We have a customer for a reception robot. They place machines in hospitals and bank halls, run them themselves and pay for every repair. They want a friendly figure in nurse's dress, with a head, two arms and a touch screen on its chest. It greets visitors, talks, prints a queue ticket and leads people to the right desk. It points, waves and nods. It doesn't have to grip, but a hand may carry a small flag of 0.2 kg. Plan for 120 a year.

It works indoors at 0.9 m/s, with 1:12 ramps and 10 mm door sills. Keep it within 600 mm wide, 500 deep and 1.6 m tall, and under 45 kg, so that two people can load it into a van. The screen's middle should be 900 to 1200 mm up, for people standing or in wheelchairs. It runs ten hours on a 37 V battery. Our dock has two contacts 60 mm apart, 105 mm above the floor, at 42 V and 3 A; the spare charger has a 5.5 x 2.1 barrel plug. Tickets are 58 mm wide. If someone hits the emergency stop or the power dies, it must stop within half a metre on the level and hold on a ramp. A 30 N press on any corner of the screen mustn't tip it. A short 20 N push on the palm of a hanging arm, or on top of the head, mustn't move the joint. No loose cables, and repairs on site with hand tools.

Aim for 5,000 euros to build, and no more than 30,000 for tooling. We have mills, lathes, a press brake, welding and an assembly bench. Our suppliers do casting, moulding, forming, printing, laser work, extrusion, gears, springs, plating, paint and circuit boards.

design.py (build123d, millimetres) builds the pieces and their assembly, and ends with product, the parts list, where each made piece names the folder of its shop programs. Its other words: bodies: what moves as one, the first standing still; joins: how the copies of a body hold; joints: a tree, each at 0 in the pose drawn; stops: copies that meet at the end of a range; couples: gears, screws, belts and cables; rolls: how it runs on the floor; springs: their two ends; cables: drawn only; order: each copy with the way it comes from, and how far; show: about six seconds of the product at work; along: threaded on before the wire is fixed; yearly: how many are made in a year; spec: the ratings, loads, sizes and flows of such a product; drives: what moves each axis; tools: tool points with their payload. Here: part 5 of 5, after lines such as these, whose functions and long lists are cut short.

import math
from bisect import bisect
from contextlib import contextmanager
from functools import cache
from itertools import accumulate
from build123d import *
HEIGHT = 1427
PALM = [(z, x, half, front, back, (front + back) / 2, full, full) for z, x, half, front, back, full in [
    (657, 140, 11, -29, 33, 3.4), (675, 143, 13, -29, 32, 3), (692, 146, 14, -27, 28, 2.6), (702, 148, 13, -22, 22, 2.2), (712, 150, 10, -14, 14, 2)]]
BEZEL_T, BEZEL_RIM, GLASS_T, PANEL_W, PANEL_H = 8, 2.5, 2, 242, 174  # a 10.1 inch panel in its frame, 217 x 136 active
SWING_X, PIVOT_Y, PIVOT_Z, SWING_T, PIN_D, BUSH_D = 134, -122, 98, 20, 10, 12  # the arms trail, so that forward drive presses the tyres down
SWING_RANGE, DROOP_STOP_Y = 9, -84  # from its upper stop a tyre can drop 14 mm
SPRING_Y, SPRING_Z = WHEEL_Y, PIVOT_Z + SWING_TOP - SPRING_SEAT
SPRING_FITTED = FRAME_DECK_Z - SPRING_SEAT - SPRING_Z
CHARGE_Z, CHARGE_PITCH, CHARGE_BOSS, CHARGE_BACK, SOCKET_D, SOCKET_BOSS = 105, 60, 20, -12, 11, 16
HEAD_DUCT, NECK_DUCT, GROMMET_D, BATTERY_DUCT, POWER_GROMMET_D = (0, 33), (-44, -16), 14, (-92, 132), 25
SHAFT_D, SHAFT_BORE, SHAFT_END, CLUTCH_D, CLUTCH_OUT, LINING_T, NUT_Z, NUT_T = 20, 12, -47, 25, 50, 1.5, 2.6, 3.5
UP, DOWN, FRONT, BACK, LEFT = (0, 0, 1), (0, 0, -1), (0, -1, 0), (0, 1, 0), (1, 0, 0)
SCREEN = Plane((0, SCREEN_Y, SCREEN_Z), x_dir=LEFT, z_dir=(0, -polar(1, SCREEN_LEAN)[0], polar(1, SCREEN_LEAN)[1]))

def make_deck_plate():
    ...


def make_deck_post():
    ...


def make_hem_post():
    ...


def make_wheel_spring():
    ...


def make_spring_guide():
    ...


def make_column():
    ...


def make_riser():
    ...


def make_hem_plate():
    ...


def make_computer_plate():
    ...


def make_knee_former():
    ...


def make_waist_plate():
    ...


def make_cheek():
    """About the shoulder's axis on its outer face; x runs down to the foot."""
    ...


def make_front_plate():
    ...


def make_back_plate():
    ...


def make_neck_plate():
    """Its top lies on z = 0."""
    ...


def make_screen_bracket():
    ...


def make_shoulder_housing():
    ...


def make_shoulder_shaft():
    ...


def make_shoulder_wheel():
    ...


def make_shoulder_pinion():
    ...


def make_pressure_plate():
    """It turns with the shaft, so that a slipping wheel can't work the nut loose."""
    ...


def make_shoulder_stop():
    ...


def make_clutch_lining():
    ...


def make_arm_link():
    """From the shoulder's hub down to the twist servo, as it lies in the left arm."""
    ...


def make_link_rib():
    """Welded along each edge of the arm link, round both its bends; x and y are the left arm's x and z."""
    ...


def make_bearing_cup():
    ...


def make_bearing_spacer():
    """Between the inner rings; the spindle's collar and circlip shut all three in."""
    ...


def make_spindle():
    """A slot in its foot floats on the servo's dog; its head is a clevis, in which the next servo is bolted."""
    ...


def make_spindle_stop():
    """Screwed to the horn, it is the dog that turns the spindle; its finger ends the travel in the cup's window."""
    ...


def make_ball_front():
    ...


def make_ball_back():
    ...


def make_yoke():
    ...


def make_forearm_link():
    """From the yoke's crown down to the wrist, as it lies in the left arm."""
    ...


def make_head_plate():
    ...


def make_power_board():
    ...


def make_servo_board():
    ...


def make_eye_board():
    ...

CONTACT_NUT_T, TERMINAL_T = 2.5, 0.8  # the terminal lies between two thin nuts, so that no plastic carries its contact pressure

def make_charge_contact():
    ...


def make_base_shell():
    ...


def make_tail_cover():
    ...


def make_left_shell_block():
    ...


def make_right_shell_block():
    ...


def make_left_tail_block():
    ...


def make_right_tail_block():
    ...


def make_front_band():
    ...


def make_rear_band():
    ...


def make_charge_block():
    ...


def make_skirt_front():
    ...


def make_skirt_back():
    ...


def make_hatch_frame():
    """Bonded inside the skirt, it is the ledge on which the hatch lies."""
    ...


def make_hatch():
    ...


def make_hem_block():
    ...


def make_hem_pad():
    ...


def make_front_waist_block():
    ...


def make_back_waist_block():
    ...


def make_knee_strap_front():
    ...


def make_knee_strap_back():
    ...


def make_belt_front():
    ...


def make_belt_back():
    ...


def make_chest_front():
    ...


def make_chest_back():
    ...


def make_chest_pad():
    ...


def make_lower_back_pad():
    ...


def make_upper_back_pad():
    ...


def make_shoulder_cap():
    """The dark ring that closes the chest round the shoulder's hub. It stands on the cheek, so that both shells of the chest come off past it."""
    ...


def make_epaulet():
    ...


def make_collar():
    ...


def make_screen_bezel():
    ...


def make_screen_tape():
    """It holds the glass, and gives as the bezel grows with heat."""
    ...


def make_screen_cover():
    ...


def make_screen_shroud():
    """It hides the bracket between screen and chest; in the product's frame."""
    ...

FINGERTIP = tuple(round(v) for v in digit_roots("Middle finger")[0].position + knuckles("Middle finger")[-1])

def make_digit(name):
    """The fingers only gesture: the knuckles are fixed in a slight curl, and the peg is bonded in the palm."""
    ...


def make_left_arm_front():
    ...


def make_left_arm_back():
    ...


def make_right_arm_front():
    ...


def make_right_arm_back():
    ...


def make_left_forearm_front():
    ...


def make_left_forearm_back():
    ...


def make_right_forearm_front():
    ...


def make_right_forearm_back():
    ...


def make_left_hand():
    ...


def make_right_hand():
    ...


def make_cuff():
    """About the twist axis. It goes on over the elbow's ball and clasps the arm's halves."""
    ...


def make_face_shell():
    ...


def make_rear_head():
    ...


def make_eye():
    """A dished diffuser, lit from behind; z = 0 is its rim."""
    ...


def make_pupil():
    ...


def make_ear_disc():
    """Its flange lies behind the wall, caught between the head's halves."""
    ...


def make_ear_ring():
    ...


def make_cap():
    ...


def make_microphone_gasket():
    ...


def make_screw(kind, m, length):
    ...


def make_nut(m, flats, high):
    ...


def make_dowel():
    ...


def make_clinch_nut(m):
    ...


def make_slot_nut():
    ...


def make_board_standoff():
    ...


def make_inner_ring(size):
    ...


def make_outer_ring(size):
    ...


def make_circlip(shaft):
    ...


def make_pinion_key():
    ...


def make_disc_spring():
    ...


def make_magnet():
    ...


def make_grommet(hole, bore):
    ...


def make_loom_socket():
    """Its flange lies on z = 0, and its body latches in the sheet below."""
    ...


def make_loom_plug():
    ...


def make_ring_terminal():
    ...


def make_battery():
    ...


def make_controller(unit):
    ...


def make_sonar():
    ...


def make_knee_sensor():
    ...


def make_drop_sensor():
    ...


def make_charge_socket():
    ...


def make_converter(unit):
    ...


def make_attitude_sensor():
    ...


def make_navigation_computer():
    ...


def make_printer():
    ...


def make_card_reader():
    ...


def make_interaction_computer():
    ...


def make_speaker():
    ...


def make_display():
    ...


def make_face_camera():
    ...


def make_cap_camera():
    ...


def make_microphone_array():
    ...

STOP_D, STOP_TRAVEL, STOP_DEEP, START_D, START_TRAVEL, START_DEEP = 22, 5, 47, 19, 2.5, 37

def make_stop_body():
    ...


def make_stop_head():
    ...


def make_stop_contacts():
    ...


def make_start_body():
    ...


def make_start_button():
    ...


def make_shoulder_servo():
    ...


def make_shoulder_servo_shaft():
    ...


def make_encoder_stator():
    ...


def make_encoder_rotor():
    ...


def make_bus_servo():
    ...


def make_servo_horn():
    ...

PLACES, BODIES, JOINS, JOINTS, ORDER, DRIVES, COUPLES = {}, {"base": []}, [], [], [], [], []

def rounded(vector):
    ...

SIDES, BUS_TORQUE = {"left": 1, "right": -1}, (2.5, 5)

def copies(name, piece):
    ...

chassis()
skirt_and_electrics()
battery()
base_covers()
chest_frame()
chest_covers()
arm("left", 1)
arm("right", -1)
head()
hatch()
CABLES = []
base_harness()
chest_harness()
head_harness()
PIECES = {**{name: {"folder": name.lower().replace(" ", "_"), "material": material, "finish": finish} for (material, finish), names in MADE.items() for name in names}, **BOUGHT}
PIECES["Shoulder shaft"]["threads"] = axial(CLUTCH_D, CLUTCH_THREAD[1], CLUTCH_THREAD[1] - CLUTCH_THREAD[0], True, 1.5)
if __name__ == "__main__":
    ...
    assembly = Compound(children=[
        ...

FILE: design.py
        *copies("Sensor controller", make_controller("Sensor controller")),  # Sensor controller
        *copies("Wheel driver", make_controller("Wheel driver")),  # Wheel driver
        *copies("Drop sensor", make_drop_sensor()),  # Drop sensor
        *copies("Column", make_column()),  # Column
        *copies("Slot nut", make_slot_nut()),  # Slot nut
        *copies("Deck post", make_deck_post()),  # Deck post
        *copies("Wheel spring", make_wheel_spring()),  # Wheel spring
        *copies("Deck plate", make_deck_plate()),  # Deck plate
        *copies("Loom socket", make_loom_socket()),  # Loom socket
        *copies("Loom plug", make_loom_plug()),  # Loom plug
        *copies("Spring guide", make_spring_guide()),  # Spring guide
        *copies("Riser", make_riser()),  # Riser
        *copies("Clinch nut M5", make_clinch_nut(5)),  # Clinch nut M5
        *copies("Hem post", make_hem_post()),  # Hem post
        *copies("Skirt front", make_skirt_front()),  # Skirt front
        *copies("Hem block", make_hem_block()),  # Hem block
        *copies("Front waist block", make_front_waist_block()),  # Front waist block
        *copies("Knee strap front", make_knee_strap_front()),  # Knee strap front
        *copies("Knee sensor", make_knee_sensor()),  # Knee sensor
        *copies("Hem plate", make_hem_plate()),  # Hem plate
        *copies("Grommet", make_grommet(GROMMET_D, 10)),  # Grommet
        *copies("Power grommet", make_grommet(POWER_GROMMET_D, 19)),  # Power grommet
        *copies("Computer plate", make_computer_plate()),  # Computer plate
        *copies("Board standoff", make_board_standoff()),  # Board standoff
        *copies("Navigation computer", make_navigation_computer()),  # Navigation computer
        *copies("Power board", make_power_board()),  # Power board
        *copies("Converter 24 V", make_converter("Converter 24 V")),  # Converter 24 V
        *copies("Converter 12 V", make_converter("Converter 12 V")),  # Converter 12 V
        *copies("Converter 5 V", make_converter("Converter 5 V")),  # Converter 5 V
        *copies("Attitude sensor", make_attitude_sensor()),  # Attitude sensor
        *copies("Hem pad", make_hem_pad()),  # Hem pad
        *copies("Knee former", make_knee_former()),  # Knee former
        *copies("Skirt back", make_skirt_back()),  # Skirt back
        *copies("Back waist block", make_back_waist_block()),  # Back waist block
        *copies("Hatch frame", make_hatch_frame()),  # Hatch frame
        *copies("Hatch", make_hatch()),  # Hatch
        *copies("Knee strap back", make_knee_strap_back()),  # Knee strap back
        *copies("Battery", make_battery()),  # Battery
        *copies("Base shell", make_base_shell()),  # Base shell
        *copies("Front band", make_front_band()),  # Front band
        *copies("Sonar", make_sonar()),  # Sonar
        *copies("Left shell block", make_left_shell_block()),  # Left shell block
        *copies("Right shell block", make_right_shell_block()),  # Right shell block
        *copies("Tail cover", make_tail_cover()),  # Tail cover
        *copies("Rear band", make_rear_band()),  # Rear band
        *copies("Left tail block", make_left_tail_block()),  # Left tail block
        *copies("Right tail block", make_right_tail_block()),  # Right tail block
        *copies("Charge block", make_charge_block()),  # Charge block
        *copies("Charge contact", make_charge_contact()),  # Charge contact
        *copies("Ring terminal", make_ring_terminal()),  # Ring terminal
        *copies("Contact nut", make_nut(5, 8, CONTACT_NUT_T)),  # Contact nut
        *copies("Charge socket", make_charge_socket()),  # Charge socket
        *copies("Socket nut", make_nut(SOCKET_D, 14, 2)),  # Socket nut
        *copies("Dock receiver", make_knee_sensor()),  # Dock receiver
        *copies("Waist plate", make_waist_plate()),  # Waist plate
        *copies("Shoulder shaft", make_shoulder_shaft()),  # Shoulder shaft
        *copies("Clutch lining", make_clutch_lining()),  # Clutch lining
        *copies("Shoulder wheel", make_shoulder_wheel()),  # Shoulder wheel
        *copies("Pressure plate", make_pressure_plate()),  # Pressure plate
        *copies("Disc spring", make_disc_spring()),  # Disc spring
        *copies("Clutch nut", make_nut(CLUTCH_D, 30, NUT_T)),  # Clutch nut
        *copies("Cheek", make_cheek()),  # Cheek
        *copies("Clinch nut M4", make_clinch_nut(4)),  # Clinch nut M4
        *copies("Shoulder housing", make_shoulder_housing()),  # Shoulder housing
        *copies("Bearing 6804 inner", make_inner_ring("6804")),  # Bearing 6804 inner
        *copies("Bearing 6804 outer", make_outer_ring("6804")),  # Bearing 6804 outer
        *copies("Circlip 20", make_circlip(20)),  # Circlip 20
        *copies("Shoulder stop", make_shoulder_stop()),  # Shoulder stop
        *copies("Encoder stator", make_encoder_stator()),  # Encoder stator
        *copies("Encoder rotor", make_encoder_rotor()),  # Encoder rotor
        *copies("Shoulder servo", make_shoulder_servo()),  # Shoulder servo
        *copies("Shoulder servo shaft", make_shoulder_servo_shaft()),  # Shoulder servo shaft
        *copies("Pinion key", make_pinion_key()),  # Pinion key
        *copies("Shoulder pinion", make_shoulder_pinion()),  # Shoulder pinion
        *copies("Printer", make_printer()),  # Printer
        *copies("Front plate", make_front_plate()),  # Front plate
        *copies("Servo board", make_servo_board()),  # Servo board
        *copies("Card reader", make_card_reader()),  # Card reader
        *copies("Neck plate", make_neck_plate()),  # Neck plate
        *copies("Bus servo", make_bus_servo()),  # Bus servo
        *copies("Servo horn", make_servo_horn()),  # Servo horn
        *copies("Bearing cup", make_bearing_cup()),  # Bearing cup
        *copies("Bearing 6805 inner", make_inner_ring("6805")),  # Bearing 6805 inner
        *copies("Bearing 6805 outer", make_outer_ring("6805")),  # Bearing 6805 outer
        *copies("Bearing spacer", make_bearing_spacer()),  # Bearing spacer
        *copies("Spindle", make_spindle()),  # Spindle
        *copies("Circlip 25", make_circlip(25)),  # Circlip 25
        *copies("Spindle stop", make_spindle_stop()),  # Spindle stop
        *copies("Dowel", make_dowel()),  # Dowel
        *copies("Ball front", make_ball_front()),  # Ball front
        *copies("Ball back", make_ball_back()),  # Ball back
        *copies("Collar", make_collar()),  # Collar
        *copies("Chest front", make_chest_front()),  # Chest front
        *copies("Chest pad", make_chest_pad()),  # Chest pad
        *copies("Screen bezel", make_screen_bezel()),  # Screen bezel
        *copies("Screen tape", make_screen_tape()),  # Screen tape
        *copies("Display", make_display()),  # Display
        *copies("Face camera", make_face_camera()),  # Face camera
        *copies("Screen bracket", make_screen_bracket()),  # Screen bracket
        *copies("Screen shroud", make_screen_shroud()),  # Screen shroud
        *copies("Screen cover", make_screen_cover()),  # Screen cover
        *copies("Back plate", make_back_plate()),  # Back plate
        *copies("Interaction computer", make_interaction_computer()),  # Interaction computer
        *copies("Speaker", make_speaker()),  # Speaker
        *copies("Chest back", make_chest_back()),  # Chest back
        *copies("Lower back pad", make_lower_back_pad()),  # Lower back pad
        *copies("Upper back pad", make_upper_back_pad()),  # Upper back pad
        *copies("Stop body", make_stop_body()),  # Stop body
        *copies("Stop head", make_stop_head()),  # Stop head
        *copies("Stop nut", make_nut(STOP_D, 26, 6)),  # Stop nut
        *copies("Stop contacts", make_stop_contacts()),  # Stop contacts
        *copies("Start body", make_start_body()),  # Start body
        *copies("Start button", make_start_button()),  # Start button
        *copies("Start nut", make_nut(START_D, 22, 3)),  # Start nut
        *copies("Shoulder cap", make_shoulder_cap()),  # Shoulder cap
        *copies("Epaulet", make_epaulet()),  # Epaulet
        *copies("Belt back", make_belt_back()),  # Belt back
        *copies("Magnet", make_magnet()),  # Magnet
        *copies("Belt front", make_belt_front()),  # Belt front
        *copies("Arm link", make_arm_link()),  # Arm link
        *copies("Link rib", make_link_rib()),  # Link rib
        *copies("Left arm front", make_left_arm_front()),  # Left arm front
        *copies("Left arm back", make_left_arm_back()),  # Left arm back
        *copies("Cuff", make_cuff()),  # Cuff
        *copies("Yoke", make_yoke()),  # Yoke
        *copies("Clinch nut M3", make_clinch_nut(3)),  # Clinch nut M3
        *copies("Bearing F623 inner", make_inner_ring("F623")),  # Bearing F623 inner
        *copies("Bearing F623 outer", make_outer_ring("F623")),  # Bearing F623 outer
        *copies("Forearm link", make_forearm_link()),  # Forearm link
        *copies("Left forearm back", make_left_forearm_back()),  # Left forearm back
        *copies("Left hand", make_left_hand()),  # Left hand
        *copies("Finger", make_digit("Finger")),  # Finger
        *copies("Middle finger", make_digit("Middle finger")),  # Middle finger
        *copies("Little finger", make_digit("Little finger")),  # Little finger
        *copies("Thumb", make_digit("Thumb")),  # Thumb
        *copies("Left forearm front", make_left_forearm_front()),  # Left forearm front
        *copies("Right arm front", make_right_arm_front()),  # Right arm front
        *copies("Right arm back", make_right_arm_back()),  # Right arm back
        *copies("Right forearm back", make_right_forearm_back()),  # Right forearm back
        *copies("Right hand", make_right_hand()),  # Right hand
        *copies("Right forearm front", make_right_forearm_front()),  # Right forearm front
        *copies("Head plate", make_head_plate()),  # Head plate
        *copies("Face shell", make_face_shell()),  # Face shell
        *copies("Eye", make_eye()),  # Eye
        *copies("Pupil", make_pupil()),  # Pupil
        *copies("Eye board", make_eye_board()),  # Eye board
        *copies("Ear disc", make_ear_disc()),  # Ear disc
        *copies("Rear head", make_rear_head()),  # Rear head
        *copies("Ear ring", make_ear_ring()),  # Ear ring
        *copies("Cap", make_cap()),  # Cap
        *copies("Cap camera", make_cap_camera()),  # Cap camera
        *copies("Microphone array", make_microphone_array()),  # Microphone array
        *copies("Microphone gasket", make_microphone_gasket()),  # Microphone gasket
        *copies("Button screw M3x16", make_screw("Button", 3, 16)),  # Button screw M3x16
        *copies("Button screw M3x6", make_screw("Button", 3, 6)),  # Button screw M3x6
        *copies("Button screw M3x8", make_screw("Button", 3, 8)),  # Button screw M3x8
        *copies("Button screw M3x10", make_screw("Button", 3, 10)),  # Button screw M3x10
        *copies("Button screw M4x10", make_screw("Button", 4, 10)),  # Button screw M4x10
        *copies("Button screw M4x16", make_screw("Button", 4, 16)),  # Button screw M4x16
        *copies("Button screw M4x30", make_screw("Button", 4, 30)),  # Button screw M4x30
        *copies("Button screw M4x40", make_screw("Button", 4, 40)),  # Button screw M4x40
        *copies("Button screw M4x45", make_screw("Button", 4, 45)),  # Button screw M4x45
        *copies("Button screw M4x6", make_screw("Button", 4, 6)),  # Button screw M4x6
        *copies("Button screw M4x8", make_screw("Button", 4, 8)),  # Button screw M4x8
        *copies("Button screw M5x10", make_screw("Button", 5, 10)),  # Button screw M5x10
        *copies("Button screw M5x16", make_screw("Button", 5, 16)),  # Button screw M5x16
        *copies("Button screw M5x6", make_screw("Button", 5, 6)),  # Button screw M5x6
        *copies("Button screw M5x8", make_screw("Button", 5, 8)),  # Button screw M5x8
        *copies("Button screw M6x12", make_screw("Button", 6, 12)),  # Button screw M6x12
        *copies("Button screw M6x16", make_screw("Button", 6, 16)),  # Button screw M6x16
        *copies("Cap screw M2.5x6", make_screw("Cap", 2.5, 6)),  # Cap screw M2.5x6
        *copies("Cap screw M2.5x8", make_screw("Cap", 2.5, 8)),  # Cap screw M2.5x8
        *copies("Cap screw M3x12", make_screw("Cap", 3, 12)),  # Cap screw M3x12
        *copies("Cap screw M3x30", make_screw("Cap", 3, 30)),  # Cap screw M3x30
        *copies("Cap screw M3x8", make_screw("Cap", 3, 8)),  # Cap screw M3x8
        *copies("Cap screw M4x10", make_screw("Cap", 4, 10)),  # Cap screw M4x10
        *copies("Cap screw M6x12", make_screw("Cap", 6, 12)),  # Cap screw M6x12
        *copies("Cap screw M6x25", make_screw("Cap", 6, 25)),  # Cap screw M6x25
        *copies("Countersunk screw M3x8", make_screw("Countersunk", 3, 8)),  # Countersunk screw M3x8
        *copies("Set screw M4x5", make_screw("Set", 4, 5)),  # Set screw M4x5
        *copies("Tapping screw 2.2x6.5", make_screw("Tapping", 2.2, 6.5)),  # Tapping screw 2.2x6.5
        *copies("Tapping screw 2.9x13", make_screw("Tapping", 2.9, 13)),  # Tapping screw 2.9x13
        *copies("Tapping screw 2.9x9.5", make_screw("Tapping", 2.9, 9.5)),  # Tapping screw 2.9x9.5
    ])

product = {
    "name": "Nurse-styled reception robot",
    "yearly": 120,
    "pieces": PIECES,
    "bodies": BODIES,
    "joins": JOINS,
    "joints": JOINTS,
    "drives": DRIVES,
    "couples": COUPLES,
    "stops": [{"joint": f"{side} swing", "at": at, "between": [f"Swing arm-{n}", f"{stop}-{n}"]} for n, side in enumerate(SIDES, 1) for at, stop in ((SWING_RANGE, "Droop stop"), (0, "Spring guide"))],
    "springs": [{"copy": f"Wheel spring-{n}", "from": [f"{side} swing", [k * SWING_X, SPRING_Y, SPRING_Z]], "to": ["base", [k * SWING_X, SPRING_Y, SPRING_Z + SPRING_FITTED]]}
                for n, (side, k) in enumerate(SIDES.items(), 1)],
    "rolls": {"along": FRONT, "wheels": [[f"{side} wheel", f"Tyre-{n}"] for n, side in enumerate(SIDES, 1)] + [[f"castor wheel {n}", f"Castor wheel-{n}"] for n in (2, 3)]},
    "tools": [{"on": f"{side.title()} hand-1", "at": [k * FINGERTIP[0], *FINGERTIP[1:]], "payload_kg": 0.2} for side, k in SIDES.items()],
    "cables": CABLES,
    "order": ORDER,
    "show": [{"move": {"roll": 300, "neck": 30}, "seconds": 1.5},
             {"move": {"neck": -25, "nod": 12, "right shoulder": 60, "right elbow": 60, "left shoulder": 20, "left elbow": 30}, "seconds": 1.5},
             {"move": {"right twist": -40, "left twist": 40, "nod": -8, "right shoulder": 85}, "seconds": 1.2},
             {"move": {"neck": 0, "nod": 0, **{f"{side} {axis}": 0 for side in SIDES for axis in ("shoulder", "twist", "elbow")}}, "seconds": 1.8}],
    "spec": {"size": [545, 450, HEIGHT], "grams": 40000, "volts": 37, "run_hours": 10,
             "loads": [{"on": "Left hand-1", "newtons": 20, "way": way, "at": [PALM[0][1], 0, PALM[0][0]]} for way in (LEFT, BACK)]  # a push at the hand
             + [{"on": "Display-1", "newtons": 30, "way": rounded(-SCREEN.z_dir), "at": rounded(SCREEN.from_local_coords((PANEL_W / 2, -PANEL_H / 2)))}]}}
